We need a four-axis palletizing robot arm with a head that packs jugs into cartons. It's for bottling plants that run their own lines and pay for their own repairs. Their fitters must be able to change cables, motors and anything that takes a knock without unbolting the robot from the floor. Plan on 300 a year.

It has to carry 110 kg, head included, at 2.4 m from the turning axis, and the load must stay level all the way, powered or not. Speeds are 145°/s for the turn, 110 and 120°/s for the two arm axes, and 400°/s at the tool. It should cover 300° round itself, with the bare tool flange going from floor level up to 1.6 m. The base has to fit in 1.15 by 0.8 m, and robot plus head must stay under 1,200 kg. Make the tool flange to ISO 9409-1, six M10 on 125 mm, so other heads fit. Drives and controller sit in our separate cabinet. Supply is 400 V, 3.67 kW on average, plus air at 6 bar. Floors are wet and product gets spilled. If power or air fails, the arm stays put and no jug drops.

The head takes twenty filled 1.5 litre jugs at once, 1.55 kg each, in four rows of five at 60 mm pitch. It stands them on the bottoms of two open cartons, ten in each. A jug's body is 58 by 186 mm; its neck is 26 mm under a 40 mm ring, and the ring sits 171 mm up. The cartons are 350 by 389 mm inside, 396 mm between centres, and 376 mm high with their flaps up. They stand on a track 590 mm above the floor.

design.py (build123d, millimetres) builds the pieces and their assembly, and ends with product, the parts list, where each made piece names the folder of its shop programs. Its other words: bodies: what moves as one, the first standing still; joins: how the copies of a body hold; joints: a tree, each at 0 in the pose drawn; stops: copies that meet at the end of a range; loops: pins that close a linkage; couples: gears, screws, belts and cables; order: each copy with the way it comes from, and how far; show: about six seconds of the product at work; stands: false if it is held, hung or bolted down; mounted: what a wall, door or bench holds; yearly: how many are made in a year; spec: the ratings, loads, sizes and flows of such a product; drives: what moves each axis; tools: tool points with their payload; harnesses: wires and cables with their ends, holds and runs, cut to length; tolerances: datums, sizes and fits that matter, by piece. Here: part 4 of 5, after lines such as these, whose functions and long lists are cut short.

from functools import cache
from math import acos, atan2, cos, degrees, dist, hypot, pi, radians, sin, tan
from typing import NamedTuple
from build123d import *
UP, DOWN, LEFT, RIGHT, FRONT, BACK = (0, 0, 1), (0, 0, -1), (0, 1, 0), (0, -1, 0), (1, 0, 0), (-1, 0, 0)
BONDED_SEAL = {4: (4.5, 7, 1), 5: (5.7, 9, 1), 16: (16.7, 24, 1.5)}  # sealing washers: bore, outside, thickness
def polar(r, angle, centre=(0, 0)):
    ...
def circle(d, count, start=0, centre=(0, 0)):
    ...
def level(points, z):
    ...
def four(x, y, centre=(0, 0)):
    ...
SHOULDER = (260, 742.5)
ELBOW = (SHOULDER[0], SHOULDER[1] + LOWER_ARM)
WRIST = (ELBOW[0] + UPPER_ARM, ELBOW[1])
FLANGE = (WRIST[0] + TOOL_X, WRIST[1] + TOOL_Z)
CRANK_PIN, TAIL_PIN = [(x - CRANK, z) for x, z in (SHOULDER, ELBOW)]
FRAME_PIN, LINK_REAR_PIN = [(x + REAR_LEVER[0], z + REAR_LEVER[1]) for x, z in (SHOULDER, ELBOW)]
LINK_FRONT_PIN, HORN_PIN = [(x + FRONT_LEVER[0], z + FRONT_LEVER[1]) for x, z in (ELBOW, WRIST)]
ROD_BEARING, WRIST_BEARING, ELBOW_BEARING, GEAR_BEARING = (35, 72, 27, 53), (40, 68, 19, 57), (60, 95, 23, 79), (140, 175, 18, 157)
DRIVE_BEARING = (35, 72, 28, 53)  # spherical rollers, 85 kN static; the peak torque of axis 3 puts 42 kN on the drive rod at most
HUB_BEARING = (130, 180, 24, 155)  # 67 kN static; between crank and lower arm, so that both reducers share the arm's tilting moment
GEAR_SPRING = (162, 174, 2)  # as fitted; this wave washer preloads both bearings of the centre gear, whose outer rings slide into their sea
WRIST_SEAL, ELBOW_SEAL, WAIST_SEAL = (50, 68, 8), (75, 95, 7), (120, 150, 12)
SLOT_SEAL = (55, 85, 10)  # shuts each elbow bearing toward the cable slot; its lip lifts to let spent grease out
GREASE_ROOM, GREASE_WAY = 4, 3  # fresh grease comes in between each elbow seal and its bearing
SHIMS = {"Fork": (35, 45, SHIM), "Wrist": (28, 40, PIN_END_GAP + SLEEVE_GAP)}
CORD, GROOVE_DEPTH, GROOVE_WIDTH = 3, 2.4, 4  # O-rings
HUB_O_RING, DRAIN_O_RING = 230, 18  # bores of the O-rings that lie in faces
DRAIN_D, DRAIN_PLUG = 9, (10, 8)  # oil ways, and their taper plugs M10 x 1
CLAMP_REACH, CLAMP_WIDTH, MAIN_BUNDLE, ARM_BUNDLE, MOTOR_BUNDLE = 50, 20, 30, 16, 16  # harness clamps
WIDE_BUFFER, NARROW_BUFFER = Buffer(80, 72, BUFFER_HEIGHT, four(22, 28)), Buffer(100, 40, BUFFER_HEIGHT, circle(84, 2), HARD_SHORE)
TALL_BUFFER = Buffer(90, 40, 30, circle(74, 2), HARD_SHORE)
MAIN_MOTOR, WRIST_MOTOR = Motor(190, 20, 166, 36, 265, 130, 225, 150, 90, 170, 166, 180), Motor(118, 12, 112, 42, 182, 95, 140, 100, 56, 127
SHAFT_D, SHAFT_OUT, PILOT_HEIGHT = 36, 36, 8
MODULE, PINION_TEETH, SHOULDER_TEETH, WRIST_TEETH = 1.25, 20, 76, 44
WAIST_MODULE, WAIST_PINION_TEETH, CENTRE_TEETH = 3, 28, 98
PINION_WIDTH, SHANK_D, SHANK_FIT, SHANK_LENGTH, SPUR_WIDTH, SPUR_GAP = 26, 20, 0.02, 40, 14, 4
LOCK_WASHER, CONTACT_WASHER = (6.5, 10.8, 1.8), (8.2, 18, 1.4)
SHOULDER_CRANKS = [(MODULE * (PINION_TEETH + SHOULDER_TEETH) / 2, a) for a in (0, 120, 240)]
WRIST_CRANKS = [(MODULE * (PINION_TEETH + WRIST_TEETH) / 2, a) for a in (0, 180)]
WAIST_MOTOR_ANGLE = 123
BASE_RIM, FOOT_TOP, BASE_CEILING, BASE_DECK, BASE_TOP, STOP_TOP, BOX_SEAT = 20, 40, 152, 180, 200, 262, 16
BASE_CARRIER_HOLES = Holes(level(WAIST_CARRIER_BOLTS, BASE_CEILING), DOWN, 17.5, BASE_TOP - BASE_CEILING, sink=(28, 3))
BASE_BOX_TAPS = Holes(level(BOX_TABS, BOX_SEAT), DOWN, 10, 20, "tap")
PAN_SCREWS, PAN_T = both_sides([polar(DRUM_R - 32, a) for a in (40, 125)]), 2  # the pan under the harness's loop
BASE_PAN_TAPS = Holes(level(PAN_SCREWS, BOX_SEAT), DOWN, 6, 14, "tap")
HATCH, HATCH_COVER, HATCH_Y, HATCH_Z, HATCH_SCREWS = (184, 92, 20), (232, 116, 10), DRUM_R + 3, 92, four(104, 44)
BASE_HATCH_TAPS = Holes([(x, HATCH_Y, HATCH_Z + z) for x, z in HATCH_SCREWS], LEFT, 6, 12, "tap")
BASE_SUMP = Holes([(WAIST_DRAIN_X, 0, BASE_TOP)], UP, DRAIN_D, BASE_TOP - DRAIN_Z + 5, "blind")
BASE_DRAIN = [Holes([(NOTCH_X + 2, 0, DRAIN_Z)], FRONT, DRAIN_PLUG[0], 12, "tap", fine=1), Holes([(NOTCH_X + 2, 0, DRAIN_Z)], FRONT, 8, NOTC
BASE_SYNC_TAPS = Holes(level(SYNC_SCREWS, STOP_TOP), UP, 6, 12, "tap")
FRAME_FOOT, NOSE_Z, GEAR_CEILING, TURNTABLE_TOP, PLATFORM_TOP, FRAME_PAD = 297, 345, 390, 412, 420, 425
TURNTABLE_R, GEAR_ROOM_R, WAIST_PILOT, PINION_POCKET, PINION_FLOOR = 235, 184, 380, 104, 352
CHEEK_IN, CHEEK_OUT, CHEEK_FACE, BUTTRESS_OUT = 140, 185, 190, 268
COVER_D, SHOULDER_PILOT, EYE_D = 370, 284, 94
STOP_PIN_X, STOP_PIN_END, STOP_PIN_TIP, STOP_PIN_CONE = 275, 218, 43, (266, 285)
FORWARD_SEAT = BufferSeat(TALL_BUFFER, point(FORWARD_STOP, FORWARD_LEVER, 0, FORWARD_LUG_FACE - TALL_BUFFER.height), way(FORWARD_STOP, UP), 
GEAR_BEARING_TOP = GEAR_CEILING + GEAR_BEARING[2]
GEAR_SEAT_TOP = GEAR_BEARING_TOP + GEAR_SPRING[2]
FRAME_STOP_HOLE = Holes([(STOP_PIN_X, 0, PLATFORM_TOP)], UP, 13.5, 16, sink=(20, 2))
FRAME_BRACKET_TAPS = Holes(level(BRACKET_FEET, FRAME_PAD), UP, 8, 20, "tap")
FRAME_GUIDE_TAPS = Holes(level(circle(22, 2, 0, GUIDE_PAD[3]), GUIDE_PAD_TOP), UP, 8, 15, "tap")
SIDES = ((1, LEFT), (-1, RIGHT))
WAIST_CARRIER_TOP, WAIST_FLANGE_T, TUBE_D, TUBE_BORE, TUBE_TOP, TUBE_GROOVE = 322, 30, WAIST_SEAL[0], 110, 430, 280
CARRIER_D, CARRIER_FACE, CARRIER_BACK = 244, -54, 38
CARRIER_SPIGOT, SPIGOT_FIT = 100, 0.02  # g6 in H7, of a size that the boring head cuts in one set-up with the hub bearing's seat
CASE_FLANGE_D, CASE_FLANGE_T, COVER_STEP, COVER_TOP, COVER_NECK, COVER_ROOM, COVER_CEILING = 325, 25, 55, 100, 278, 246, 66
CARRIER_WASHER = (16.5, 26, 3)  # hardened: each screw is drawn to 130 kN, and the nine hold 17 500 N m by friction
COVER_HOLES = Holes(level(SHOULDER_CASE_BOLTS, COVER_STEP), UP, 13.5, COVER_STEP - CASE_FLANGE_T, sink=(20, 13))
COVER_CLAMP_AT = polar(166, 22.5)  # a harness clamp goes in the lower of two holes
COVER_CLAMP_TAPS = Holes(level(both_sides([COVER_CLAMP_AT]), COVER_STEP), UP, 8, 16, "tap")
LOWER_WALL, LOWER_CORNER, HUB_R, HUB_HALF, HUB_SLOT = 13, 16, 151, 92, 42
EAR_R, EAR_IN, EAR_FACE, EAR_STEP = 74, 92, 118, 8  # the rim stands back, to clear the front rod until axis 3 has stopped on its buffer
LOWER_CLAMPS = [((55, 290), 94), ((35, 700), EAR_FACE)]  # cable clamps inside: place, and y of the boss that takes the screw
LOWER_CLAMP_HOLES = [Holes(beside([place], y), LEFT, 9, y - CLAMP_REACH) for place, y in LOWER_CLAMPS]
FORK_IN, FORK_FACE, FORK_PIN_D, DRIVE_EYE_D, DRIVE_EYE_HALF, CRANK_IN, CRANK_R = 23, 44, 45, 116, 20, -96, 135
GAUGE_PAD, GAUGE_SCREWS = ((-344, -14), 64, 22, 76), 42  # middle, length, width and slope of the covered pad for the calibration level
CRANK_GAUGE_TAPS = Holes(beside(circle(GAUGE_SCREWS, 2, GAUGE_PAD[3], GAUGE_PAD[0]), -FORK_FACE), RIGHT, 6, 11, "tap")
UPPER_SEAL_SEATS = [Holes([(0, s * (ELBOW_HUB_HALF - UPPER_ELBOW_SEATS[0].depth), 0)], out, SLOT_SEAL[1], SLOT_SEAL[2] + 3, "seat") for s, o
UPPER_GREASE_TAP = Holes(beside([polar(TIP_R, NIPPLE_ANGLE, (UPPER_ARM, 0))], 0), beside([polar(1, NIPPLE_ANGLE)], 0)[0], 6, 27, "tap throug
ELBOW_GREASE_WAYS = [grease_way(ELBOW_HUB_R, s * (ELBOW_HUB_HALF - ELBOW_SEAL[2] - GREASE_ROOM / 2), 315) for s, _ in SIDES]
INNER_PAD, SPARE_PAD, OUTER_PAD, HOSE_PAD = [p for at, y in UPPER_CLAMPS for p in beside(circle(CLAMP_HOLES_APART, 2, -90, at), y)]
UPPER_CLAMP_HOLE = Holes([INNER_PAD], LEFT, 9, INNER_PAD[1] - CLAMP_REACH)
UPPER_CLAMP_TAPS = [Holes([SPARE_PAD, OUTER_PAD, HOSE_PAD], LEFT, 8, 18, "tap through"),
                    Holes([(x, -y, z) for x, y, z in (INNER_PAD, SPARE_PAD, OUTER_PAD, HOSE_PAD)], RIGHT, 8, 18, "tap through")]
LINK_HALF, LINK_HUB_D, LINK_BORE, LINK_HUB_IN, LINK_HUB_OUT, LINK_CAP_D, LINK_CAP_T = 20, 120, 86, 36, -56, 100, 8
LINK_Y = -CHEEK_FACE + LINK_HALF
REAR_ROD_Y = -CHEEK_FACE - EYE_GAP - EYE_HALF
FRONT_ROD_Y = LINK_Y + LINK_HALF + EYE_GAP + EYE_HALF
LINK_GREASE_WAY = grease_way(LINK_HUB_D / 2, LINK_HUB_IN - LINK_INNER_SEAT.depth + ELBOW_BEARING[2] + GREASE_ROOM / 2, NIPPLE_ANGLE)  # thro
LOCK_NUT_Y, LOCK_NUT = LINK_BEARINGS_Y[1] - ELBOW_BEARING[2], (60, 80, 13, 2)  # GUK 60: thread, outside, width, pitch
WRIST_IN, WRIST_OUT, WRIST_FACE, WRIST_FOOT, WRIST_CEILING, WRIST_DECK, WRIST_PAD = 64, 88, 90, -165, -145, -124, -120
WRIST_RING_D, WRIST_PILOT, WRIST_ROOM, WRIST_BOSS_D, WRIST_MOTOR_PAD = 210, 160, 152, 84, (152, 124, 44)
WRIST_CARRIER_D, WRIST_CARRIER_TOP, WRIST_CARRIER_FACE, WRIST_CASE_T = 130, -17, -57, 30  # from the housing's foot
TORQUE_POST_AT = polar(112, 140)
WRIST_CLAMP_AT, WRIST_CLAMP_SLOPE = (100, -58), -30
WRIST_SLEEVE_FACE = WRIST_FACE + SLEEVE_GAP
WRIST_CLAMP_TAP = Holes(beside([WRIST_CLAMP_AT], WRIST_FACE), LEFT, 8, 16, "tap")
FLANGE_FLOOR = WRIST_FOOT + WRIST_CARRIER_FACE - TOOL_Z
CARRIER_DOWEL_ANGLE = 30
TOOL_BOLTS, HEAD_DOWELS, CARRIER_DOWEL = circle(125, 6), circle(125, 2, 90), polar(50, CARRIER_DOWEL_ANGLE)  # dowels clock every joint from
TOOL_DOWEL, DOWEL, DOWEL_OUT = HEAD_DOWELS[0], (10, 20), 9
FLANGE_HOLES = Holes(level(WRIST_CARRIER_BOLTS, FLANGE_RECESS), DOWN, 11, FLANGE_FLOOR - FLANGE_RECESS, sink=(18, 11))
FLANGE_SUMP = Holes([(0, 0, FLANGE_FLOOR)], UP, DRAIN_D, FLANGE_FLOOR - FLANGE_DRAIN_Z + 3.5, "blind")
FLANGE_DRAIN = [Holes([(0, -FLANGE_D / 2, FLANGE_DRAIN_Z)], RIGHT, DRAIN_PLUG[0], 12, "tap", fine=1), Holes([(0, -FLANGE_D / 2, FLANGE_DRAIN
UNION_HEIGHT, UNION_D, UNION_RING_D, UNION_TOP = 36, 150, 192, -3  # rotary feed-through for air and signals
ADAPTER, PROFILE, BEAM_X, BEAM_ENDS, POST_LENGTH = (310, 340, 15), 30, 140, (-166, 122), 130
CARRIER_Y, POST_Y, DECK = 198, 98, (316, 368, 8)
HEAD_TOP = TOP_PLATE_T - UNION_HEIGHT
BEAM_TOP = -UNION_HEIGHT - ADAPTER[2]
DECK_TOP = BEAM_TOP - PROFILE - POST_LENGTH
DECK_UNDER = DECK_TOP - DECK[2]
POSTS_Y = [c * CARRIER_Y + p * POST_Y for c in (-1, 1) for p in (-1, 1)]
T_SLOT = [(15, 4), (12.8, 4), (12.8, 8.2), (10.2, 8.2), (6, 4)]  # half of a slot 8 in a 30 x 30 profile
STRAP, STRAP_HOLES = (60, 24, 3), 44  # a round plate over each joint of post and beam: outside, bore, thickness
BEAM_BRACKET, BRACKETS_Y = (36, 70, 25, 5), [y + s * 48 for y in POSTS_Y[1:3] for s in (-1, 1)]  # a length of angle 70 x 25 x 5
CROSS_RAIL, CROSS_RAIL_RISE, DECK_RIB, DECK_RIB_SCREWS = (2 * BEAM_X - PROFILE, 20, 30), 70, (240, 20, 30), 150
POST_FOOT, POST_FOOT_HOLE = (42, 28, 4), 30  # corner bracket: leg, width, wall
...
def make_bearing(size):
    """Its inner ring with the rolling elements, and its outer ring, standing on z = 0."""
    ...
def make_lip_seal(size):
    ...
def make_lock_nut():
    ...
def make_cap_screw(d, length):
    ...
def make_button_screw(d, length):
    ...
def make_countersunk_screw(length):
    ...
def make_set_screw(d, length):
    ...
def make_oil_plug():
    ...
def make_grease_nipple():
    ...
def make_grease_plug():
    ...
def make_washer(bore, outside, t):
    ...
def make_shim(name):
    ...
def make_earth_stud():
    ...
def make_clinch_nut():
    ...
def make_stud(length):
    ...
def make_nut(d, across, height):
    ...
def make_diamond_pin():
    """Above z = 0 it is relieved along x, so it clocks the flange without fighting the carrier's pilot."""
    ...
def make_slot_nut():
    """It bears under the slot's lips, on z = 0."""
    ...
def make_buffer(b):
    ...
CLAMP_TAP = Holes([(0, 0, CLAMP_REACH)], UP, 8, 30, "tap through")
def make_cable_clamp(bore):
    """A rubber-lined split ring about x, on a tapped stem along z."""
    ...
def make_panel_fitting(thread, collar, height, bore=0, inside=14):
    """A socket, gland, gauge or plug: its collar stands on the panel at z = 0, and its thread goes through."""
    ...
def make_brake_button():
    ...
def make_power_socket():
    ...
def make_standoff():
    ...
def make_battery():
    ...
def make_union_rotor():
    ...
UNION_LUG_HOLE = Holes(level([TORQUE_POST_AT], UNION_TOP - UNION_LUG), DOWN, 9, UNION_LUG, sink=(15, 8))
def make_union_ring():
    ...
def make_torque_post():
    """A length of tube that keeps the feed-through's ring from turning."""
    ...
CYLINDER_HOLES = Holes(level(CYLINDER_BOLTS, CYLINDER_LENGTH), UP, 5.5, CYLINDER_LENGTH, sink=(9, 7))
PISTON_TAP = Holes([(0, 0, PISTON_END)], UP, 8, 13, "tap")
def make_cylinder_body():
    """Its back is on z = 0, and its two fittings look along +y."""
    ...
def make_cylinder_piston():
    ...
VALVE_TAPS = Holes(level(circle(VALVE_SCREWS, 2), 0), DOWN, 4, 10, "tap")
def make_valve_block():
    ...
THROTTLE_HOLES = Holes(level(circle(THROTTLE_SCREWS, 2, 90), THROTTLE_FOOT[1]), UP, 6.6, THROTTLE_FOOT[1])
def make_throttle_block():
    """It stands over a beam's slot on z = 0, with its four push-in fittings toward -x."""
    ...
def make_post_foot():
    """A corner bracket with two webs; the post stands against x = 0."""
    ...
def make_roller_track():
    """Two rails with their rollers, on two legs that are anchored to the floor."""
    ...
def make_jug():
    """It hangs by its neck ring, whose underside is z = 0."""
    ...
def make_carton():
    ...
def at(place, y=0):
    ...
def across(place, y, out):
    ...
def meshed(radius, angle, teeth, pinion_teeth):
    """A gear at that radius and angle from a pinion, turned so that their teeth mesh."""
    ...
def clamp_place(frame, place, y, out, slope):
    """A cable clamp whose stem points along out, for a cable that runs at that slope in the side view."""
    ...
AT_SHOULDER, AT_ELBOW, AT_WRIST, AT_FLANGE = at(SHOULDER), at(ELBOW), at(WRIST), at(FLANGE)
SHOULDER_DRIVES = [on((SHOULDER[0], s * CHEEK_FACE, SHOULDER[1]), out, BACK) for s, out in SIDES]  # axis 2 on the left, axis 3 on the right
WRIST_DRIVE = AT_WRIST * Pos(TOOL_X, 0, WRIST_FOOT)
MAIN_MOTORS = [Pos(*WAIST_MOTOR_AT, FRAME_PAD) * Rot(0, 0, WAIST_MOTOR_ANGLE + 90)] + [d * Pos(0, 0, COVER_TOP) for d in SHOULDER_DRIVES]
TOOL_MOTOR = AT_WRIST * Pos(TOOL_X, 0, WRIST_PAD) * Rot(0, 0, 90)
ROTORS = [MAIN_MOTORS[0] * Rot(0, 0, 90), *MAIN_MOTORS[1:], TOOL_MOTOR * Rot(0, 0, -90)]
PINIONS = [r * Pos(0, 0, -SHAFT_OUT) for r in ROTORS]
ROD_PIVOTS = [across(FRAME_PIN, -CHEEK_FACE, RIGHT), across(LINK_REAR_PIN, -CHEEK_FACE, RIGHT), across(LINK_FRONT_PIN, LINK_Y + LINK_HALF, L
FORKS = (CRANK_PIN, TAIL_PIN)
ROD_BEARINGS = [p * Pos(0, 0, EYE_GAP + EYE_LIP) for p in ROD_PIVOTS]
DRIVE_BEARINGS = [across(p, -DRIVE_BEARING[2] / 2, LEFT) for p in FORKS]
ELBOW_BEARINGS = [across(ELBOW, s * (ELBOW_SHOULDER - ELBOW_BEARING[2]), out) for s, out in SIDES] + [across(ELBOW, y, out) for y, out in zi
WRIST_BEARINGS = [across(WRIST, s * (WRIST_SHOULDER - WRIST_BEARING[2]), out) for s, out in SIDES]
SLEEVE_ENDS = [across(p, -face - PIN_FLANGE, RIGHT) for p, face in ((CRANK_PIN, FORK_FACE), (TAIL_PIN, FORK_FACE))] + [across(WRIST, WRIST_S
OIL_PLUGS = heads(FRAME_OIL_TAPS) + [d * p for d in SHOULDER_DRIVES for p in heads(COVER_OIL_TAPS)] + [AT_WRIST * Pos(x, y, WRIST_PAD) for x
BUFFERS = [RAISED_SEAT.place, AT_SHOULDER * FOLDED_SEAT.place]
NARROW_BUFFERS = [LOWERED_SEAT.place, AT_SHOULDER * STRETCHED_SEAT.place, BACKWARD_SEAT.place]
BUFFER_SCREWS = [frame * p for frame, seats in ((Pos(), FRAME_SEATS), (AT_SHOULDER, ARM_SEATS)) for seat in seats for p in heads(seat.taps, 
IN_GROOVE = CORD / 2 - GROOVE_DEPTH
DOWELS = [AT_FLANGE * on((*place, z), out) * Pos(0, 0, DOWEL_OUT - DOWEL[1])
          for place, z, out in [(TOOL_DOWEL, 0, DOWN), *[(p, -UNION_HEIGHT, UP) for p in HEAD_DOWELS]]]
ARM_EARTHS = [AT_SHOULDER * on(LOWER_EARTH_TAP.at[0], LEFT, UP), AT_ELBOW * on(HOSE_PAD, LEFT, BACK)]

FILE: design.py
WAIST_CLAMPS = [clamp_place(Pos(), WAIST_CLAMP_AT, 0, LEFT, 90), clamp_place(Pos(), (0, GUIDE_CLAMP_Z), GUIDE_Y - CLAMP_REACH, LEFT, GUIDE_CLAMP_SLOPE),  # over the waist, on the guide, on the pan
                on((*PAN_CLAMP_AT, BOX_SEAT + CLAMP_REACH), DOWN, (*polar(1, PAN_CLAMP_ANGLE + 90), 0))]
NIPPLES = [frame * heads(tap)[0] for frame, tap in ((AT_ELBOW, UPPER_GREASE_TAP), *[(AT_ELBOW, tap) for tap, _ in ELBOW_GREASE_WAYS], (at(ELBOW, LINK_Y), LINK_GREASE_WAY[0]))]
AT_LINK_CAP = across(ELBOW, LINK_Y + LINK_HUB_OUT + LINK_CAP_T, RIGHT)
ARM_CLAMPS = [clamp_place(Pos(), FRAME_CLAMP_AT, 0, LEFT, FRAME_CLAMP_SLOPE),
              clamp_place(AT_SHOULDER, LOWER_CLAMPS[0][0], 0, LEFT, 85), clamp_place(AT_SHOULDER, LOWER_CLAMPS[1][0], 0, LEFT, 100),
              clamp_place(AT_ELBOW, INNER_PAD[::2], 0, LEFT, 5), clamp_place(AT_ELBOW, OUTER_PAD[::2], OUTER_PAD[1] + CLAMP_REACH, RIGHT, -4),
              clamp_place(AT_WRIST, WRIST_CLAMP_AT, WRIST_FACE + CLAMP_REACH, RIGHT, WRIST_CLAMP_SLOPE)]
MOTOR_CLAMPS = [clamp_place(AT_SHOULDER, [-v for v in COVER_CLAMP_AT], s * (CHEEK_FACE + COVER_STEP + CLAMP_REACH), (0, -s, 0), 55) for s in (1, -1)]
BOX_FLOOR = Pos(0, 0, BOX_SEAT - FLOOR_T)
LID_Z = BOX_TOP + RIM_T + LID_SPACER[2]
EARTH_STUDS = [Pos(*at, BOX_SEAT) for at in EARTH_AT] + [on((*LID_EARTH_AT, LID_Z), DOWN)]
PANEL_SEATS = [on(at, BACK) for at in PANEL_PLACES]
PANEL = [seat * Pos(0, 0, BONDED_SEAL[16][2]) for seat in PANEL_SEATS]  # bus, tool, air, four buttons
POWER_SOCKET = on((BOX_BACK, POWER_Y, SOCKET_Z), BACK)
ENTRY = on((BOX_FRONT + SHEET, 0, ENTRY_Z), FRONT)
BEHIND_SHEET = Pos(0, 0, -SHEET) * Rot(180, 0, 0)
CARRIERS = [AT_FLANGE * Pos(0, y, DECK_UNDER) for y in (-CARRIER_Y, CARRIER_Y)]
JAW_SETS = [c * Rot(0, 0, turn) for c in CARRIERS for turn in (0, 180)]  # each opens along its own +y, and is fast to the rod on its own +x side
JAWS = [s * Pos(0, y, -JAW_DROP) for s in JAW_SETS for y in (-ROW_Y, ROW_Y)]
CYLINDERS = [s * on((CYLINDER_X, CYLINDER_BACK, -CYLINDER_DROP), RIGHT) for s in JAW_SETS]
STRAPS = [AT_FLANGE * on((s * (BEAM_X + PROFILE / 2), y, BEAM_TOP - (PROFILE + STRAP_HOLES) / 2), (s, 0, 0), (0, s, 0)) for s in (1, -1) for y in POSTS_Y]
BEAMS = [AT_FLANGE * on((x, s * CARRIER_Y, BEAM_TOP - PROFILE / 2), UP, (s, 0, 0)) for s in (-1, 1) for x in (BEAM_X, -BEAM_X)]
BEAM_BRACKETS = [AT_FLANGE * on((s * ADAPTER[0] / 2, y, -UNION_HEIGHT), (s, 0, 0), (0, s, 0)) for s in (1, -1) for y in BRACKETS_Y]
JAW_TIES = [jaw * on((-JAW_TIE_X, JAW_BACK, JAW_TIE_RISE), LEFT) for jaw in JAWS[::2]]
POST_FEET = [c * on((x, y, DECK[2]), UP, (0, -y, 0)) for c in CARRIERS for x, y in four(BEAM_X, POST_Y - PROFILE / 2)]
CLAWS = [[jaw * on((x, 0, 0), FRONT) for jaw in JAWS] for x in (JAW_LENGTH / 2, -JAW_LENGTH / 2 - CLAW_T)]  # on the clamps, on the guides
COMBS = [jaw * on((0, JAW_BACK + COMB_T, 0), RIGHT) for jaw in JAWS[1::2]]
THROTTLES = [AT_FLANGE * on((s * BEAM_X, y, BEAM_TOP), UP, (s, 0, 0)) for y in (-THROTTLE_Y, THROTTLE_Y) for s in (1, -1)]
IN_SLOT = T_SLOT[1][0] - PROFILE / 2
AT_VALVE_BOX = AT_FLANGE * Pos(*VALVE_BOX_AT, -UNION_HEIGHT)
AT_VALVES = AT_VALVE_BOX * Pos(*VALVE_AT, SHEET)
BOX_FRONT_FITTINGS = [AT_VALVE_BOX * p for p in heads(TRAY_HOLES[2])]

if __name__ == "__main__":
    cap, button = make_cap_screw, make_button_screw
    motor_parts = (make_motor_housing, make_motor_stator, make_motor_rotor, make_motor_brake, make_motor_resolver)
    main_housing, main_stator, main_rotor, main_brake, main_resolver = [make(MAIN_MOTOR) for make in motor_parts]
    tool_housing, tool_stator, tool_rotor, tool_brake, tool_resolver = [make(WRIST_MOTOR) for make in motor_parts]
    rod_rings, drive_rings, wrist_rings, elbow_rings, hub_rings, gear_rings = [make_bearing(size) for size in (ROD_BEARING, DRIVE_BEARING, WRIST_BEARING, ELBOW_BEARING, HUB_BEARING, GEAR_BEARING)]
    gear_bearings = [Pos(0, 0, z) for z in (LOWER_GEAR_BEARING, GEAR_CEILING)]

    def each(places, piece):
        return [place * piece for place in places]

    def within(frames, places):
        return [frame * place for frame in frames for place in places]

    def spots(points, z, out=UP):
        return [on(p, out) for p in level(points, z)]

    assembly = Compound(children=[
        Pos() * make_base(),  # Base-1
        Pos(0, 0, BOX_SEAT - PAN_T) * make_base_pan(),  # Base pan-1
        *each(heads(BASE_PAN_TAPS, PAN_T), button(6, 12)),  # Pan screw
        Pos(0, 0, BOX_SEAT) * make_pan_liner(),  # Pan liner-1
        *each(spots(LINER_SCREWS, BOX_SEAT + LINER_T), button(5, 12)),  # Liner screw
        *each([on(at, DOWN) for at in level(LINER_SCREWS, BOX_SEAT - PAN_T)], make_nut(5, 8, 4.7)),  # Liner nut
        WAIST_CLAMPS[2] * heads(CLAMP_TAP, PAN_T)[0] * button(8, 12),  # Pan clamp screw-1
        on((0, HATCH_Y, HATCH_Z), LEFT) * make_hatch_cover(),  # Hatch cover-1
        *each(heads(BASE_HATCH_TAPS, LID_T), button(6, 12)),  # Hatch screw
        Pos() * make_sync_plate(),  # Sync plate-1
        *each(heads(BASE_SYNC_TAPS, SHEET), button(6, 12)),  # Sync screw
        *each(heads(BASE_SUMP, IN_GROOVE) + within([AT_FLANGE], heads(FLANGE_SUMP, IN_GROOVE)), make_o_ring(DRAIN_O_RING + 2 * GROOVE_DEPTH)),  # Drain O-ring
        *each(heads(BASE_DRAIN[0], -1.5) + within([AT_FLANGE], heads(FLANGE_DRAIN[0], -1.5)), make_set_screw(*DRAIN_PLUG)),  # Drain plug
        *each(heads(BASE_CARRIER_HOLES), cap(16, 70)),  # Waist carrier screw
        Pos() * make_waist_reducer_carrier(),  # Waist reducer carrier-1
        Pos() * make_waist_reducer_case(),  # Waist reducer case-1
        Rot(0, 0, WAIST_MOTOR_ANGLE + 180 / CENTRE_TEETH) * make_waist_reducer_centre_gear(),  # Waist reducer centre gear-1
        *each(gear_bearings, gear_rings[0]),  # Gear bearing inner ring
        *each(gear_bearings, gear_rings[1]),  # Gear bearing outer ring
        Pos(0, 0, FRAME_FOOT + 5) * make_o_ring(WAIST_PILOT),  # Waist O-ring-1
        Pos(0, 0, GEAR_BEARING_TOP) * make_washer(*GEAR_SPRING),  # Wave washer-1
        Pos(0, 0, GEAR_SEAT_TOP) * make_lip_seal(WAIST_SEAL),  # Waist seal-1
        Pos() * make_cable_tube(),  # Cable tube-1
        Pos(0, 0, TUBE_GROOVE) * make_o_ring(TUBE_D),  # Tube O-ring-1
        *each(heads(WAIST_CASE_HOLES), cap(12, 50)),  # Waist case screw
        Pos() * make_frame(),  # Frame-1
        Pos(STOP_PIN_X, 0, NOSE_Z) * make_stop_pin(),  # Stop pin-1
        *each(heads(FRAME_STOP_HOLE), cap(12, 30)),  # Stop pin screw
        *each(MAIN_MOTORS, main_housing),  # Main motor housing
        *each(MAIN_MOTORS, main_stator),  # Main motor stator
        *each(ROTORS[:3], main_rotor),  # Main motor rotor
        *each(MAIN_MOTORS, main_brake),  # Main motor brake
        *each(MAIN_MOTORS, main_resolver),  # Main motor resolver
        *each(within(MAIN_MOTORS, [Pos(0, 0, -PILOT_HEIGHT / 2)]), make_o_ring(MAIN_MOTOR.pilot)),  # Main motor O-ring
        *each(within(MAIN_MOTORS, spots(circle(MAIN_MOTOR.circle, 4, 45), MAIN_MOTOR.flange_t)), cap(12, 40)),  # Main motor screw
        PINIONS[0] * make_waist_pinion(),  # Waist pinion-1
        *each(PINIONS[1:], make_input_pinion()),  # Input pinion
        *each(PINIONS, make_key()),  # Pinion key
        *each(within(PINIONS, [on((0, 0, -PINION_WIDTH), DOWN)]), make_washer(*LOCK_WASHER)),  # Pinion washer
        *each(within(PINIONS, [on((0, 0, -PINION_WIDTH - LOCK_WASHER[2]), DOWN)]), cap(6, 80)),  # Pinion screw
        *each(SHOULDER_DRIVES, make_shoulder_reducer_case()),  # Shoulder reducer case
        *each(SHOULDER_DRIVES, make_shoulder_reducer_carrier()),  # Shoulder reducer carrier
        *each(within(SHOULDER_DRIVES, [Pos(0, 0, CARRIER_BACK) * meshed(*c, SHOULDER_TEETH, PINION_TEETH) for c in SHOULDER_CRANKS]), make_reducer_crankshaft(SHOULDER_TEETH, 84)),  # Shoulder reducer crankshaft
        *each(within(SHOULDER_DRIVES, heads(CARRIER_HOLES)), make_washer(*CARRIER_WASHER)),  # Carrier washer
        *each(within(SHOULDER_DRIVES, heads(CARRIER_HOLES, CARRIER_WASHER[2])), cap(16, 120)),  # Shoulder carrier screw
        *each(within(SHOULDER_DRIVES, [Pos(0, 0, CARRIER_FACE - 4)]), make_o_ring(CARRIER_SPIGOT)),  # Spigot O-ring
        *each(within(SHOULDER_DRIVES, [Pos(0, 0, CARRIER_FACE + IN_GROOVE)]), make_o_ring(HUB_O_RING + 2 * GROOVE_DEPTH)),  # Hub O-ring
        *each(within(SHOULDER_DRIVES, [Pos(0, 0, CASE_FLANGE_T + 4.5)]), make_o_ring(SHOULDER_PILOT)),  # Shoulder O-ring
        *each(SHOULDER_DRIVES, make_gearbox_cover()),  # Gearbox cover
        *each(within(SHOULDER_DRIVES, heads(COVER_HOLES)), cap(12, 60)),  # Shoulder case screw
        *each(OIL_PLUGS, make_oil_plug()),  # Oil plug
        AT_SHOULDER * make_lower_arm(),  # Lower arm-1
        AT_SHOULDER * make_crank(),  # Crank-1
        AT_SHOULDER * across(GAUGE_PAD[0], -FORK_FACE, RIGHT) * Rot(0, 0, GAUGE_PAD[3]) * make_gauge_cover(),  # Gauge cover-1
        *each(within([AT_SHOULDER], heads(CRANK_GAUGE_TAPS, SHEET)), button(6, 10)),  # Gauge cover screw
        across(SHOULDER, -HUB_HALF, LEFT) * hub_rings[0],  # Hub bearing inner ring-1
        across(SHOULDER, -HUB_HALF, LEFT) * hub_rings[1],  # Hub bearing outer ring-1
        FORWARD_SEAT.place * make_buffer(TALL_BUFFER),  # Tall buffer-1
        *each(BUFFERS, make_buffer(WIDE_BUFFER)),  # Buffer
        *each(NARROW_BUFFERS, make_buffer(NARROW_BUFFER)),  # Narrow buffer
        *each(BUFFER_SCREWS, cap(8, 20)),  # Buffer screw
        AT_ELBOW * make_upper_arm(),  # Upper arm-1
        across(ELBOW, 0, LEFT) * make_left_journal(),  # Left journal-1
        across(ELBOW, 0, RIGHT) * make_right_journal(),  # Right journal-1
        *each([across(ELBOW, 0, out) * p for (_, out), holes in zip(SIDES, JOURNAL_HOLES) for p in heads(holes)], cap(8, 20)),  # Journal screw
        across(ELBOW, 0, LEFT) * heads(TIE_HOLE)[0] * cap(*TIE_BOLT),  # Tie bolt-1
        *each(ELBOW_BEARINGS, elbow_rings[0]),  # Elbow bearing inner ring
        *each(ELBOW_BEARINGS, elbow_rings[1]),  # Elbow bearing outer ring
        *each(within(ELBOW_BEARINGS[:3], [Pos(0, 0, ELBOW_BEARING[2] + GREASE_ROOM)]), make_lip_seal(ELBOW_SEAL)),  # Elbow seal
        *each([across(ELBOW, EAR_FACE, LEFT) * Rot(0, 0, turn) for turn in (0, 180)], make_elbow_shim()),  # Elbow shim
        *each([AT_ELBOW * heads(seat, -seat.depth)[0] for seat in UPPER_SEAL_SEATS], make_lip_seal(SLOT_SEAL)),  # Slot seal
        *each(NIPPLES, make_grease_nipple()),  # Grease nipple
        at(ELBOW, LINK_Y) * make_elbow_link(),  # Elbow link-1
        across(ELBOW, LOCK_NUT_Y, RIGHT) * make_lock_nut(),  # Lock nut-1
        AT_LINK_CAP * make_link_cap(),  # Link cap-1
        AT_LINK_CAP * heads(LINK_CAP_TAP)[0] * make_set_screw(8, 8),  # Link cap plug-1
        at(CRANK_PIN) * make_drive_rod(),  # Drive rod-1
        at(FRAME_PIN, REAR_ROD_Y) * make_rear_rod(),  # Rear rod-1
        at(LINK_FRONT_PIN, FRONT_ROD_Y) * make_front_rod(),  # Front rod-1
        *each(ROD_BEARINGS, rod_rings[0]),  # Rod bearing inner ring
        *each(ROD_BEARINGS, rod_rings[1]),  # Rod bearing outer ring
        *each(DRIVE_BEARINGS, drive_rings[0]),  # Drive bearing inner ring
        *each(DRIVE_BEARINGS, drive_rings[1]),  # Drive bearing outer ring
        *each(ROD_PIVOTS, make_rod_spacer()),  # Rod spacer
        *each(ROD_PIVOTS, make_rod_pin()),  # Rod pin
        *each(within(ROD_PIVOTS, [Pos(0, 0, ROD_PIN_SEAT)]), cap(12, 60)),  # Rod pin screw
        *each(ROD_PIVOTS, make_rod_cap()),  # Rod cap
        *each(within(ROD_PIVOTS, heads(ROD_CAP_TAP)), make_grease_plug()),  # Grease plug
        *each([across(p, 0, RIGHT) for p in FORKS], make_retaining_ring()),  # Retaining ring
        *each([across(p, 0, out) for _, out in SIDES for p in FORKS], make_thrust_ring()),  # Thrust ring
        *each([across(p, 0, LEFT) for p in FORKS], make_fork_pin()),  # Fork pin
        *each([across(p, 0, RIGHT) for p in FORKS], make_fork_sleeve()),  # Fork sleeve
        *each([across(p, -DRIVE_BEARING[2] / 2, RIGHT) for p in FORKS], make_shim("Fork")),  # Fork shim
        *each(SLEEVE_ENDS, make_countersunk_screw(30)),  # Sleeve screw
        AT_WRIST * make_wrist_housing(),  # Wrist housing-1
        across(WRIST, 0, RIGHT) * make_wrist_shaft(),  # Wrist shaft-1
        across(WRIST, 0, LEFT) * make_wrist_sleeve(),  # Wrist sleeve-1
        across(WRIST, WRIST_SLEEVE_FACE + PIN_FLANGE - SLEEVE_FLOOR, RIGHT) * make_shim("Wrist"),  # Wrist shim-1
        *each(WRIST_BEARINGS, wrist_rings[0]),  # Wrist bearing inner ring
        *each(WRIST_BEARINGS, wrist_rings[1]),  # Wrist bearing outer ring
        *each(within(WRIST_BEARINGS, [Pos(0, 0, WRIST_BEARING[2] + 1)]), make_lip_seal(WRIST_SEAL)),  # Wrist seal
        TOOL_MOTOR * tool_housing,  # Wrist motor housing-1
        TOOL_MOTOR * tool_stator,  # Wrist motor stator-1
        ROTORS[3] * tool_rotor,  # Wrist motor rotor-1
        TOOL_MOTOR * tool_brake,  # Wrist motor brake-1
        TOOL_MOTOR * tool_resolver,  # Wrist motor resolver-1
        TOOL_MOTOR * Pos(0, 0, -PILOT_HEIGHT / 2) * make_o_ring(WRIST_MOTOR.pilot),  # Wrist motor O-ring-1
        *each(within([TOOL_MOTOR], spots(circle(WRIST_MOTOR.circle, 4, 45), WRIST_MOTOR.flange_t)), cap(8, 25)),  # Wrist motor screw
        WRIST_DRIVE * make_wrist_reducer_case(),  # Wrist reducer case-1
        WRIST_DRIVE * make_wrist_reducer_carrier(),  # Wrist reducer carrier-1
        *each([WRIST_DRIVE * Pos(0, 0, WRIST_CARRIER_TOP) * meshed(*c, WRIST_TEETH, PINION_TEETH) for c in WRIST_CRANKS], make_reducer_crankshaft(WRIST_TEETH, 14)),  # Wrist reducer crankshaft
        WRIST_DRIVE * Pos(0, 0, 4.5) * make_o_ring(WRIST_PILOT),  # Wrist O-ring-1
        *each(within([WRIST_DRIVE], heads(WRIST_CASE_HOLES)), cap(8, 35)),  # Wrist case screw
        AT_FLANGE * make_tool_flange(),  # Tool flange-1
        *each(within([AT_FLANGE], heads(FLANGE_HOLES)), cap(10, 25)),  # Flange screw
        BOX_FLOOR * make_box_floor(),  # Box floor-1

        Pos(0, 0, BOX_SEAT) * make_box_wall(),  # Box wall-1
        on((BOX_FRONT, 0, BOX_SEAT), FRONT) * make_box_bulkhead(),  # Box bulkhead-1
        Pos(0, 0, BOX_TOP) * make_box_rim(),  # Box rim-1
        Pos(0, 0, BOX_TOP + RIM_T) * make_box_gasket(),  # Box gasket-1
        *each(heads(BOX_RIM_TAPS, BOX_TOP), make_washer(*LID_SPACER)),  # Lid spacer
        Pos(0, 0, LID_Z) * make_box_lid(),  # Box lid-1
        *each(spots(LID_SCREWS, LID_Z + LID_T), make_washer(*BONDED_SEAL[5])),  # Lid seal
        *each(spots(LID_SCREWS, LID_Z + LID_T + BONDED_SEAL[5][2]), button(5, 12)),  # Lid screw
        *each(heads(BASE_BOX_TAPS, FLOOR_T), make_countersunk_screw(25)),  # Box screw
        POWER_SOCKET * make_power_socket(),  # Power socket-1
        *each(within([POWER_SOCKET], spots(POWER_SCREWS, 5)), make_washer(*BONDED_SEAL[4])),  # Socket seal
        *each(within([POWER_SOCKET], spots(POWER_SCREWS, 5 + BONDED_SEAL[4][2])), cap(4, 12)),  # Socket screw
        *each(within([POWER_SOCKET], spots(POWER_SCREWS, -SHEET, DOWN)), make_nut(4, 7, 3.2)),  # Socket nut
        *each(PANEL[:2], make_panel_fitting(16, 20, 16)),  # Signal socket
        PANEL[2] * make_panel_fitting(16, 22, 20, 4),  # Air inlet-1
        *each(PANEL[3:], make_brake_button()),  # Brake button
        *each(PANEL_SEATS, make_washer(*BONDED_SEAL[16])),  # Panel seal
        *each(within(PANEL_SEATS + BOX_FRONT_FITTINGS, [BEHIND_SHEET]), make_nut(16, 20, 4)),  # Panel nut
        ENTRY * make_panel_fitting(ENTRY_HOLE, 76, 18, MAIN_BUNDLE, 10),  # Cable gland-1
        ENTRY * BEHIND_SHEET * make_nut(ENTRY_HOLE, 72, 6),  # Gland nut-1
        *each(spots(BOARD_POSTS, BOX_SEAT), make_standoff()),  # Standoff
        Pos(*MEASURING_BOARD_AT, BOX_SEAT + STANDOFF) * make_measuring_board(),  # Measuring board-1
        Pos(*BRAKE_BOARD_AT, BOX_SEAT + STANDOFF) * make_brake_release_board(),  # Brake release board-1
        *each(spots(BOARD_POSTS, BOX_SEAT + STANDOFF + BOARD[2]), cap(3, 6)),  # Board screw
        Pos(*BATTERY_AT, BOX_SEAT) * make_battery(),  # Battery-1
        *each(spots(circle(BATTERY_SCREWS, 2, 0, BATTERY_AT), BOX_SEAT + 4), cap(4, 8)),  # Battery screw
        *each(EARTH_STUDS, make_earth_stud()),  # Earth stud
        *each(within(EARTH_STUDS, [Pos(0, 0, 2)]), make_nut(5, 8, 4.7)),  # Earth nut
        *each(ARM_EARTHS, make_washer(*CONTACT_WASHER)),  # Earth washer
        *each(within(ARM_EARTHS, [Pos(0, 0, CONTACT_WASHER[2])]), button(8, 12)),  # Earth screw
        Pos() * make_harness_bracket(),  # Harness bracket-1
        *each(heads(FRAME_BRACKET_TAPS, BRACKET_T) + within([WAIST_CLAMPS[0], ARM_CLAMPS[0]], heads(CLAMP_TAP, BRACKET_T)), cap(8, 20)),  # Bracket screw
        Pos() * make_harness_guide(),  # Harness guide-1
        *each(heads(FRAME_GUIDE_TAPS, GUIDE_T) + within([WAIST_CLAMPS[1]], heads(CLAMP_TAP, GUIDE_T)), cap(8, 16)),  # Guide screw
        *each(WAIST_CLAMPS, make_cable_clamp(MAIN_BUNDLE)),  # Waist clamp
        *each(ARM_CLAMPS, make_cable_clamp(ARM_BUNDLE)),  # Arm clamp
        *each(MOTOR_CLAMPS, make_cable_clamp(MOTOR_BUNDLE)),  # Motor clamp
        AT_SHOULDER * heads(LOWER_CLAMP_HOLES[0])[0] * cap(8, 60),  # Clamp screw-1
        AT_SHOULDER * heads(LOWER_CLAMP_HOLES[1])[0] * cap(8, 80),  # Long clamp screw-1
        AT_ELBOW * heads(UPPER_CLAMP_HOLE)[0] * cap(8, 35),  # Short clamp screw-1
        *each(within(ARM_CLAMPS[4:] + MOTOR_CLAMPS, heads(CLAMP_TAP, 10)), make_stud(30)),  # Clamp stud
        AT_FLANGE * make_union_rotor(),  # Feed-through rotor-1
        AT_FLANGE * make_union_ring(),  # Feed-through ring-1
        *each(DOWELS, revolved(stepped(0, [DOWEL], edge=1))),  # Tool dowel
        AT_FLANGE * Pos(*CARRIER_DOWEL, FLANGE_FLOOR) * Rot(0, 0, CARRIER_DOWEL_ANGLE) * make_diamond_pin(),  # Diamond pin-1
        AT_FLANGE * Pos(*TORQUE_POST_AT, UNION_TOP) * make_torque_post(),  # Torque post-1
        AT_FLANGE * heads(UNION_LUG_HOLE)[0] * cap(8, 110),  # Torque post screw-1
        AT_FLANGE * Pos(0, 0, BEAM_TOP) * make_adapter_plate(),  # Adapter plate-1
        AT_FLANGE * Pos(0, 0, -UNION_HEIGHT) * make_top_plate(),  # Top plate-1
        *each(within([AT_FLANGE], spots(TOOL_BOLTS, BEAM_TOP, DOWN)), cap(10, 65)),  # Tool screw
        *each([AT_FLANGE * Pos(0, y, BEAM_TOP) for y in POSTS_Y[::3]], make_end_bar()),  # End bar
        *each(BEAMS, make_beam()),  # Beam
        *each(BEAM_BRACKETS, make_beam_bracket()),  # Beam bracket
        *each(within(BEAM_BRACKETS, spots(BRACKET_SCREWS[:1], BEAM_BRACKET[3])), button(6, 16)),  # Adapter screw
        *each(within(BEAM_BRACKETS, spots(BRACKET_SCREWS[1:], BEAM_BRACKET[3])), button(6, 12)),  # Beam screw
        *each(within(BEAM_BRACKETS, heads(BEAM_BRACKET_HOLES[1])), cap(6, 16)),  # Top plate screw
        *each([AT_FLANGE * on((s * BEAM_X, y, DECK_TOP), UP, (s, 0, 0)) for s in (1, -1) for y in POSTS_Y], make_post()),  # Post
        *each([AT_FLANGE * Pos(s * BEAM_X, y, -UNION_HEIGHT) for s in (1, -1) for y in POSTS_Y[::3]], cap(8, 60)),  # Post screw
        *each([AT_FLANGE * Pos(s * BEAM_X, y, HEAD_TOP) for s in (1, -1) for y in POSTS_Y[1:3]], cap(8, 80)),  # Inner post screw
        *each([AT_FLANGE * Pos(0, y, DECK_TOP + CROSS_RAIL_RISE - CROSS_RAIL[2] / 2) for y in POSTS_Y], make_cross_rail()),  # Cross rail
        *each([AT_FLANGE * on((s * (BEAM_X + PROFILE / 2), y, DECK_TOP + CROSS_RAIL_RISE), (s, 0, 0)) for s in (1, -1) for y in POSTS_Y], button(6, 40)),  # Rail screw
        *each(POST_FEET, make_post_foot()),  # Post foot
        *each([foot * heads(hole)[0] for hole in POST_FOOT_HOLES for foot in POST_FEET], cap(6, 12)),  # Foot screw
        *each(THROTTLES, make_throttle_block()),  # Throttle block
        *each(within(THROTTLES, heads(THROTTLE_HOLES)), cap(6, 12)),  # Throttle screw
        *each(STRAPS, make_post_strap()),  # Post strap
        *each(within(STRAPS, spots(circle(STRAP_HOLES, 2, 90), STRAP[2])), button(6, 10)),  # Strap screw
        *each(within(STRAPS, [Pos(0, STRAP_HOLES / 2, IN_SLOT)]) + within(BEAM_BRACKETS, spots(BRACKET_SCREWS[1:], IN_SLOT)) + within(THROTTLES, [on((x, y, IN_SLOT), UP, LEFT) for x, y, _ in THROTTLE_HOLES.at]), make_slot_nut()),  # Slot nut
        *each(CARRIERS, make_deck()),  # Deck
        *each(within(CARRIERS, spots(four(BEAM_X, POST_Y), 0, DOWN)), cap(8, 25)),  # Deck screw
        *each(within(CARRIERS, spots(circle(2 * HANGER_Y, 2, 90), DECK[2])), make_deck_rib()),  # Deck rib
        *each(within(CARRIERS, heads(DECK_TAPS, DECK_RIB[2])[:4]), cap(6, 40)),  # Rib screw
        *each(within(CARRIERS, spots(HANGERS, 0, DOWN)), make_hanger()),  # Hanger
        *each(within(CARRIERS, spots(HANGER_SCREWS, DECK[2])), cap(5, 16)),  # Hanger screw
        *each(within(CARRIERS, spots(HANGERS, -SLIDE_DROP, LEFT)) + within(JAWS, [on((-BEAM_X, BLOCK_Y, SLIDE_RISE), LEFT)]), ring(SLIDE_D + 0.06, BUSH_D, -10, 10)),  # Slide bush
        *each(within(JAW_SETS, [on((BEAM_X, -(SLIDE_LENGTH + JAW_STROKE - JAW_OVERTRAVEL) / 2, -SLIDE_DROP), LEFT)]), revolved(stepped(0, [(SLIDE_D - 0.01, SLIDE_LENGTH)]))),  # Slide rod
        *each(JAWS, make_jaw()),  # Jaw
        *each(CLAWS[0] + CLAWS[1], make_claw()),  # Claw
        *each(within(CLAWS[0], heads(CLAW_HOLES)) + within(CLAWS[1], spots(CLAW_SCREWS, 0, DOWN)), button(5, 16)),  # Claw screw
        *each(COMBS, make_comb()),  # Comb
        *each(within(COMBS, heads(COMB_TAPS, JAW_T)), button(5, 12)),  # Comb screw
        *each(within(JAWS, [Pos(0, PAD_BAR_Y)]), make_pad_bar()),  # Pad bar
        *each(within(JAWS, [Pos(0, 0, PAD_BAR[2] - JAW_PAD[2])]), make_jaw_pad()),  # Jaw pad
        *each(within(JAWS, heads(JAW_PAD_HOLES)), button(5, 12)),  # Pad screw
        *each(JAW_TIES, make_jaw_tie()),  # Jaw tie
        *each(within(JAW_TIES, [heads(tap, JAW_T)[0] for tap in JAW_TIE_TAPS]), button(6, 12)),  # Jaw tie screw
        *each(within(JAWS, [Pos(BEAM_X, BLOCK_Y)]), make_jaw_clamp()),  # Jaw clamp
        *each(within(JAWS, [Pos(-BEAM_X, BLOCK_Y)]), make_jaw_guide()),  # Jaw guide
        *each(within(JAWS, spots(JAW_SCREWS, -JAW_T, DOWN)), button(5, 12)),  # Jaw screw
        *each(within(JAWS, [on((BEAM_X + SLIDE_D / 2 + 8, BLOCK_Y, SLIDE_RISE), FRONT)]), make_set_screw(6, 8)),  # Jaw set screw
        *each(within(JAW_SETS, [on((CYLINDER_X, CYLINDER_BACK + MOUNT_T / 2, 0), DOWN)]), make_cylinder_mount()),  # Cylinder mount
        *each(within(CARRIERS, spots(MOUNT_SCREWS, DECK[2])), cap(5, 16)),  # Mount screw
        *each(CYLINDERS, make_cylinder_body()),  # Cylinder body
        *each(CYLINDERS, make_cylinder_piston()),  # Cylinder piston
        *each(within(CYLINDERS, heads(CYLINDER_HOLES)), cap(5, 50)),  # Cylinder screw
        *each(within(CYLINDERS, heads(PISTON_TAP, JAW_T)), button(8, 12)),  # Piston screw
        AT_VALVE_BOX * make_valve_tray(),  # Valve tray-1
        AT_VALVE_BOX * make_valve_hood(),  # Valve hood-1
        *each(within([AT_VALVE_BOX], heads(TRAY_HOLES[0])), cap(6, 12)),  # Tray screw
        *each(within([AT_VALVE_BOX], heads(TRAY_NUT_HOLES)), make_clinch_nut()),  # Hood nut
        *each(within([AT_VALVE_BOX], heads(HOOD_HOLES)), button(4, 8)),  # Hood screw
        AT_VALVES * make_valve_block(),  # Valve block-1
        *each(within([AT_VALVES], heads(VALVE_TAPS, SHEET)), button(4, 8)),  # Valve screw
        BOX_FRONT_FITTINGS[0] * make_panel_fitting(16, 50, 16),  # Pressure gauge-1
        *each(BOX_FRONT_FITTINGS[1:], make_panel_fitting(16, 20, 12, 0, 8)),  # Blanking plug
        *each(within(CARRIERS, [Pos(x, y, -JAW_DROP) for y in (-ROW_Y, ROW_Y) for x in JUGS_X]), make_jug()),  # Jug
        *each([Pos(FLANGE[0], y, CARTON_Z) for y in (-CARRIER_Y, CARRIER_Y)], make_carton()),  # Carton
        Pos(FLANGE[0], 0, 0) * make_roller_track(),  # Roller track-1
    ])


# ======== The product
RED, BLACK, GREY, DARK = "#cf7172 paint", "#3b3c3a paint", "#8b8d88 paint", "#41433f paint"
IRON, SHAFT_STEEL, GEAR_STEEL, MILD, SHEET_STEEL, ALUMINIUM = "ductile iron", "alloy steel 42CrMo4", "case-hardening steel 16MnCr5", "mild steel S235", "steel DC01", "aluminium 6061-T6"
MADE = [
    (IRON, BLACK, ["Base"]),
    (IRON, RED, ["Frame", "Gearbox cover", "Lower arm", "Crank", "Upper arm", "Elbow link", "Drive rod", "Rear rod", "Front rod", "Wrist housing"]),
    (SHAFT_STEEL, RED, ["Left journal", "Right journal", "Fork pin", "Fork sleeve", "Wrist shaft", "Wrist sleeve", "Tool flange"]),
    (SHAFT_STEEL, "blackened steel", ["Rod pin", "Rod spacer", "Cable tube"]),
    (GEAR_STEEL, "steel", ["Waist pinion", "Input pinion"]),
    (MILD, RED, ["Rod cap", "Link cap", "Harness bracket", "Stop pin", "Harness guide", "Gauge cover"]),
    (MILD, "blackened steel", ["Retaining ring", "Torque post"]),
    (MILD, BLACK, ["Box floor", "Box rim", "Box lid", "Hatch cover"]),
    (SHEET_STEEL, BLACK, ["Box wall", "Box bulkhead", "Sync plate"]),
    ("foam", "black rubber", ["Box gasket"]),  # closed-cell EPDM sponge
    (SHEET_STEEL, DARK, ["Valve tray", "Valve hood"]),
    (ALUMINIUM, DARK, ["Adapter plate", "Top plate", "Post strap", "Comb"]),
    (ALUMINIUM, GREY, ["End bar", "Post", "Deck", "Hanger", "Jaw clamp", "Jaw guide", "Cylinder mount", "Pad bar", "Jaw tie", "Cross rail", "Deck rib", "Claw"]),
    ("aluminium 6063-T6", GREY, ["Beam", "Beam bracket"]),
    ("stainless steel 304", "stainless steel", ["Jaw", "Elbow shim", "Base pan"]),
    ("acetal (POM)", "black plastic", ["Thrust ring", "Pan liner"]),
    ("rubber NR", "black rubber", ["Jaw pad"]),
    ("FR4", "green plastic", ["Measuring board", "Brake release board"]),
]
STANDARD = {  # cap screws are class 12.9; screws and nuts go in with locking compound, which isn't drawn
    "ISO4762 M16x200": ["Tie bolt"], "ISO4762 M16x120": ["Shoulder carrier screw"], "ISO4762 M16x70": ["Waist carrier screw"], "ISO4762 M12x60": ["Shoulder case screw", "Rod pin screw"],
    "ISO4762 M12x50": ["Waist case screw"], "ISO4762 M12x40": ["Main motor screw"], "ISO4762 M12x30": ["Stop pin screw"], "ISO4762 M10x65": ["Tool screw"],
    "ISO4762 M10x25": ["Flange screw"], "ISO4762 M8x110": ["Torque post screw"], "ISO4762 M8x80": ["Long clamp screw", "Inner post screw"], "ISO4762 M8x60": ["Post screw", "Clamp screw"],
    "ISO4762 M8x35": ["Wrist case screw", "Short clamp screw"], "ISO4762 M8x25": ["Wrist motor screw", "Deck screw"],
    "ISO4762 M8x20": ["Buffer screw", "Journal screw", "Bracket screw"], "ISO4762 M8x16": ["Guide screw"], "ISO4762 M6x80": ["Pinion screw"], "ISO4762 M6x40": ["Rib screw"],
    "ISO4762 M6x16": ["Top plate screw"], "ISO4762 M6x12": ["Tray screw", "Foot screw", "Throttle screw"], "ISO4762 M5x50": ["Cylinder screw"],
    "ISO4762 M5x16": ["Hanger screw", "Mount screw"], "ISO4762 M4x12": ["Socket screw"], "ISO4762 M4x8": ["Battery screw"], "ISO4762 M3x6": ["Board screw"],
    "ISO7380 M8x12": ["Piston screw", "Earth screw", "Pan clamp screw"], "ISO7380 M6x12": ["Pan screw", "Sync screw", "Hatch screw", "Beam screw", "Jaw tie screw"],
    "ISO7380 M6x40": ["Rail screw"], "ISO7380 M6x16": ["Adapter screw"], "ISO7380 M5x16": ["Claw screw"],
    "ISO7380 M6x10": ["Strap screw", "Gauge cover screw"], "ISO7380 M5x12": ["Liner screw", "Jaw screw", "Comb screw", "Pad screw", "Lid screw"], "ISO7380 M4x8": ["Hood screw", "Valve screw"],
    "ISO10642 M10x30": ["Sleeve screw"], "ISO10642 M10x25": ["Box screw"], "ISO4026 M6x8": ["Jaw set screw"], "ISO4032 M5": ["Earth nut", "Liner nut"], "ISO4032 M4": ["Socket nut"],
    "ISO4026 M8x8": ["Link cap plug"], "CLINCH M4": ["Hood nut"], "ROD M8x30": ["Clamp stud"], "ISO2338 10x20": ["Tool dowel"],
}


def copies(name, first, last=None):
    """copies("Pin", 3): Pin-1 to Pin-3; copies("Pin", 4, 6): Pin-4 to Pin-6."""
    return [f"{name}-{k}" for k in (range(first, last + 1) if last else range(1, first + 1))]


def share(name, count, k):
    """The k-th lot of count copies."""
    return copies(name, count * (k - 1) + 1, count * k)


def thread(male, d, pitch, z0, z1):
    return [{"male": male, "d": d, "pitch": pitch, "from": [0, 0, z0], "to": [0, 0, z1]}]


def tapped(h):
    return [{"male": False, "d": h.d, "pitch": h.pitch, "from": list(p), "to": list(Vector(p) - Vector(h.out) * h.depth)} for p in h.at]


def bought(name, grams, finish="steel", material="steel", threads=(), **more):
    return {"bought": name, "grams": grams, "finish": finish, "material": material, **({"threads": threads} if threads else {}), **more}


def motor_pieces(size, name, grams):
    looks = {"housing": (RED, "aluminium"), "stator": ("copper", "steel"), "rotor": ("steel", "steel", tapped(ROTOR_TAP)), "brake": ("blackened steel",), "resolver": ("brass",)}
    return {f"{size} motor {part}": bought(name, g, *look) for (part, look), g in zip(looks.items(), grams)}


def bearing_pieces(place, name, grams):
    return {f"{place} bearing {part} ring": bought(name, round(grams * part_of)) for part, part_of in (("inner", 0.45), ("outer", 0.55))}


WAIST_UNIT = "hollow cycloidal reducer RV-320C, 35.61:1, 3136 N m, with main bearings and centre gear"
SHOULDER_UNIT = "cycloidal reducer RV-320E, 153:1, 3136 N m, with main bearings"
WRIST_UNIT = "cycloidal reducer size 40, 45:1, 412 N m, with main bearings"
UNION = "rotary feed-through with slip ring, ISO 9409-1-125, 1 air line and 4 signals 24 V 2 A"
AIR_CYLINDER = "compact pneumatic cylinder CDQ2B32-15DZ, double acting, with two push-in fittings and two solid-state switches on one M5 plug"
NBR = ("black rubber", "rubber NBR")
PIECES = {
    **{name: {"folder": name.lower().replace(" ", "_"), "material": material, "finish": finish} for material, finish, names in MADE for name in names},
    **{name: {"bought": standard, "finish": "blackened steel"} for standard, names in STANDARD.items() for name in names},
    **{f"{name} O-ring": {"bought": f"ORING {d - 2 * GROOVE_DEPTH:g}x{CORD}", "material": NBR[1]}
       for name, d in (("Waist", WAIST_PILOT), ("Tube", TUBE_D), ("Shoulder", SHOULDER_PILOT), ("Wrist", WRIST_PILOT), ("Main motor", MAIN_MOTOR.pilot), ("Wrist motor", WRIST_MOTOR.pilot),
                       ("Spigot", CARRIER_SPIGOT))},
    **{f"{name} O-ring": {"bought": f"ORING {bore}x{CORD}", "material": NBR[1]} for name, bore in (("Hub", HUB_O_RING), ("Drain", DRAIN_O_RING))},
    **motor_pieces("Main", "AC servo motor 400 V 4.5 kW, 24 N m at 1800 rpm, 3200 rpm at most, 12 A, with 24 V 40 N m brake and resolver", (5500, 9500, 5800, 2900, 300)),
    **motor_pieces("Wrist", "AC servo motor 400 V 1.4 kW, 4.5 N m, 3 A, with 24 V 6 N m brake and resolver", (1700, 2900, 1900, 900, 200)),
    "Waist reducer carrier": bought(WAIST_UNIT, 48000, BLACK, threads=tapped(WAIST_CARRIER_TAPS)),
    "Waist reducer case": bought(WAIST_UNIT, 24000, BLACK),
    "Waist reducer centre gear": bought(WAIST_UNIT, 12000),
    "Shoulder reducer case": bought(SHOULDER_UNIT, 15500, RED),
    "Shoulder reducer carrier": bought(SHOULDER_UNIT, 25800, RED),
    "Shoulder reducer crankshaft": bought(SHOULDER_UNIT, 1000),
    "Wrist reducer case": bought(WRIST_UNIT, 3300, RED),
    "Wrist reducer carrier": bought(WRIST_UNIT, 4000, threads=tapped(WRIST_CARRIER_TAPS)),
    "Wrist reducer crankshaft": bought(WRIST_UNIT, 300),
    **bearing_pieces("Gear", "sealed ball bearing 61828-2RS C3, greased for life, 140 x 175 x 18", 850),  # the upper one stands above the oil; the lip seal over it is packed with grease
    **bearing_pieces("Elbow", "tapered roller bearing 32012 X, 60 x 95 x 23", 590),
    **bearing_pieces("Wrist", "tapered roller bearing 32008 X, 40 x 68 x 19", 280),
    **bearing_pieces("Rod", "double-row angular contact ball bearing 3207-2RS, 35 x 72 x 27", 440),
    **bearing_pieces("Drive", "sealed spherical roller bearing BS2-2207-2RS, 35 x 72 x 28", 520),
    **bearing_pieces("Hub", "ball bearing 61926-2RS C3, 130 x 180 x 24", 1600),
    **{f"{name} seal": bought("radial shaft seal DIN 3760 A {} x {} x {}".format(*size), grams, *NBR)
       for name, size, grams in (("Waist", WAIST_SEAL, 90), ("Elbow", ELBOW_SEAL, 35), ("Slot", SLOT_SEAL, 45), ("Wrist", WRIST_SEAL, 15))},
    "Lock nut": bought("shaft nut GUK M60 x 2 with nylon insert", 170, threads=thread(False, LOCK_NUT[0], LOCK_NUT[3], 0, LOCK_NUT[2])),
    **{f"{name} shim": bought(f"shim pack DIN 988 {bore} x {outside} x {thick}", round(thick * outside / 7)) for name, (bore, outside, thick) in SHIMS.items()},
    **{f"{name} seal": bought("bonded sealing washer {} x {} x {}, steel and NBR".format(*BONDED_SEAL[d]), grams, "zinc steel")
       for name, d, grams in (("Panel", 16, 2), ("Lid", 5, 0.3), ("Socket", 4, 0.2))},
    "Lid spacer": bought("spacer washer {} x {} x {}".format(*LID_SPACER), 1, "zinc steel"),
    "Carrier washer": bought("hardened washer {} x {} x {}, 45 HRC".format(*CARRIER_WASHER), 7, "blackened steel"),
    "Wave washer": bought("bearing preload wave washer {} x {}, 4.5 free, 600 N at {}".format(*GEAR_SPRING), 20, "blackened steel", "spring steel"),
    "Earth washer": bought("serrated contact washer M8", 2, "zinc steel"),
    "Drain plug": bought("magnetic taper plug DIN 906 M10 x 1", 4, "blackened steel", threads=thread(True, DRAIN_PLUG[0], 1, 0, -DRAIN_PLUG[1])),
    "Grease nipple": bought("grease nipple DIN 71412 A M6", 3, "zinc steel", threads=thread(True, 6, 1, 0, -5.5)),
    "Grease plug": bought("low-head screw M6 x 6", 2, "blackened steel", threads=thread(True, 6, 1, 0, -6)),
    "Pinion washer": bought("wedge lock washer pair M6", 1, "zinc steel"),
    "Pinion key": bought("parallel key DIN 6885 A 6 x 6 x 22", 6),
    "Oil plug": bought("screw plug DIN 908 M10 x 1 with sealing ring", 8, "zinc steel", threads=thread(True, 10, 1, 0, -8)),

    **{name: bought(f"polyurethane buffer {b.length} x {b.width} x {b.height}, {b.shore} Shore A, on a steel plate", grams, "#a85a55 plastic")
       for name, b, grams in (("Tall buffer", TALL_BUFFER, 240), ("Buffer", WIDE_BUFFER, 340), ("Narrow buffer", NARROW_BUFFER, 240))},
    **{f"{name} clamp": bought(f"rubber-lined split cable clamp {bore}, M8 stem", grams, "zinc steel", threads=tapped(CLAMP_TAP))
       for name, bore, grams in (("Waist", MAIN_BUNDLE, 75), ("Arm", ARM_BUNDLE, 60), ("Motor", MOTOR_BUNDLE, 55))},
    "Power socket": bought("heavy-duty panel socket 24 B with flange gasket, frame with leading earth contacts and earth terminal that bonds the housing, five clip-in modules of 4 crimp contacts, 830 V 40 A, and a blank", 420, "grey paint", "aluminium"),
    "Signal socket": bought("M12 bulkhead feed-through socket, 4 poles, M16 x 1.5", 25, "nickel", "brass", thread(True, 16, 1.5, 0, -14)),
    "Brake button": bought("momentary push button 16 mm, normally open, 36 V 2 A, IP67, with guard collar", 35, "stainless steel", "stainless steel 304", thread(True, 16, 1.5, 0, -14)),
    "Earth stud": bought("weld stud ISO 13918 PT M5 x 10", 2, "copper", MILD, thread(True, 5, 0.8, 1, 10)),
    "Air inlet": bought("bulkhead push-in fitting 6 mm, M16 x 1.5", 35, "nickel", "brass", thread(True, 16, 1.5, 0, -14)),
    "Pressure gauge": bought("panel pressure gauge 50, 0 to 10 bar, M16 x 1.5", 90, "black plastic", "brass", thread(True, 16, 1.5, 0, -14)),
    "Blanking plug": bought("blanking plug M16 x 1.5", 18, "nickel", "brass", thread(True, 16, 1.5, 0, -8)),
    "Panel nut": bought("panel nut M16 x 1.5", 5, "nickel", "brass", thread(False, 16, 1.5, 0, 4)),
    "Cable gland": bought("split EMC cable gland M63 x 1.5 with multi-hole insert, IP67", 260, "nickel", "brass", thread(True, ENTRY_HOLE, 1.5, 0, -10)),
    "Gland nut": bought("EMC gland nut M63 x 1.5 with cutting teeth", 60, "nickel", "brass", thread(False, ENTRY_HOLE, 1.5, 0, 6)),
    "Standoff": bought("hexagon spacer M3 x 10, male and female", 2, "brass", "brass", thread(True, 3, 0.5, 0, -STANDOFF_THREAD) + thread(False, 3, 0.5, STANDOFF, 3)),
    "Battery": bought("primary lithium backup battery 7.2 V 3.6 Ah, with fuse, blocking diode and leads", 55, "black plastic", "ABS"),
    "Feed-through rotor": bought(UNION, 1900, "black paint", "aluminium"),
    "Feed-through ring": bought(UNION, 950, "black paint", "aluminium"),
    "Diamond pin": bought("hardened diamond locating pin 10 x 20 with a press-fit shank", 11, "blackened steel"),
    "Slot nut": bought("T-slot nut 8, M6", 9, "zinc steel", threads=thread(False, 6, 1, 1.6, -4.4)),
    "Slide bush": bought("polymer plain bush 12 x 14 x 20", 1, "dark grey plastic", "acetal (POM)"),
    "Slide rod": bought(f"hardened ground shaft {SLIDE_D} h6 x {SLIDE_LENGTH}", 320, "chrome"),
    "Cylinder body": bought(AIR_CYLINDER, 180, "aluminium", "aluminium"),
    "Cylinder piston": bought(AIR_CYLINDER, 70, threads=tapped(PISTON_TAP)),
    "Valve block": bought("valve block with IO-Link, four 5/2 spring-return solenoid valves 24 V 1 W, inlet check valve, pressure switch and eight switch inputs", 680, "aluminium", "aluminium", tapped(VALVE_TAPS)),
    "Throttle block": bought("twin one-way flow control valve with push-in fittings 4 mm", 150, "aluminium", "aluminium"),
    "Post foot": bought("die-cast corner bracket {0} x {0} x {1}".format(*POST_FOOT), 40, GREY, "aluminium"),
    "Jug": bought("filled jug 1.5 l", 1550, "white plastic", "HDPE", prop=True),
    "Carton": bought("open carton {} x {}".format(*CARTON), 450, "#e9bd80 paint", "card", prop=True),
    "Roller track": bought("roller conveyor section {} x {} on legs".format(*CONVEYOR), 14000, "zinc steel", prop=True),  # the line's, on which the robot packs; no part of the robot
}
PIECES["Right journal"]["threads"] = thread(True, LOCK_NUT[0], LOCK_NUT[3], *LINK_THREAD)
for casting, stud_holes in (("Upper arm", UPPER_CLAMP_TAPS[0]), ("Wrist housing", WRIST_CLAMP_TAP), ("Gearbox cover", COVER_CLAMP_TAPS)):
    PIECES[casting]["threads"] = tapped(stud_holes)
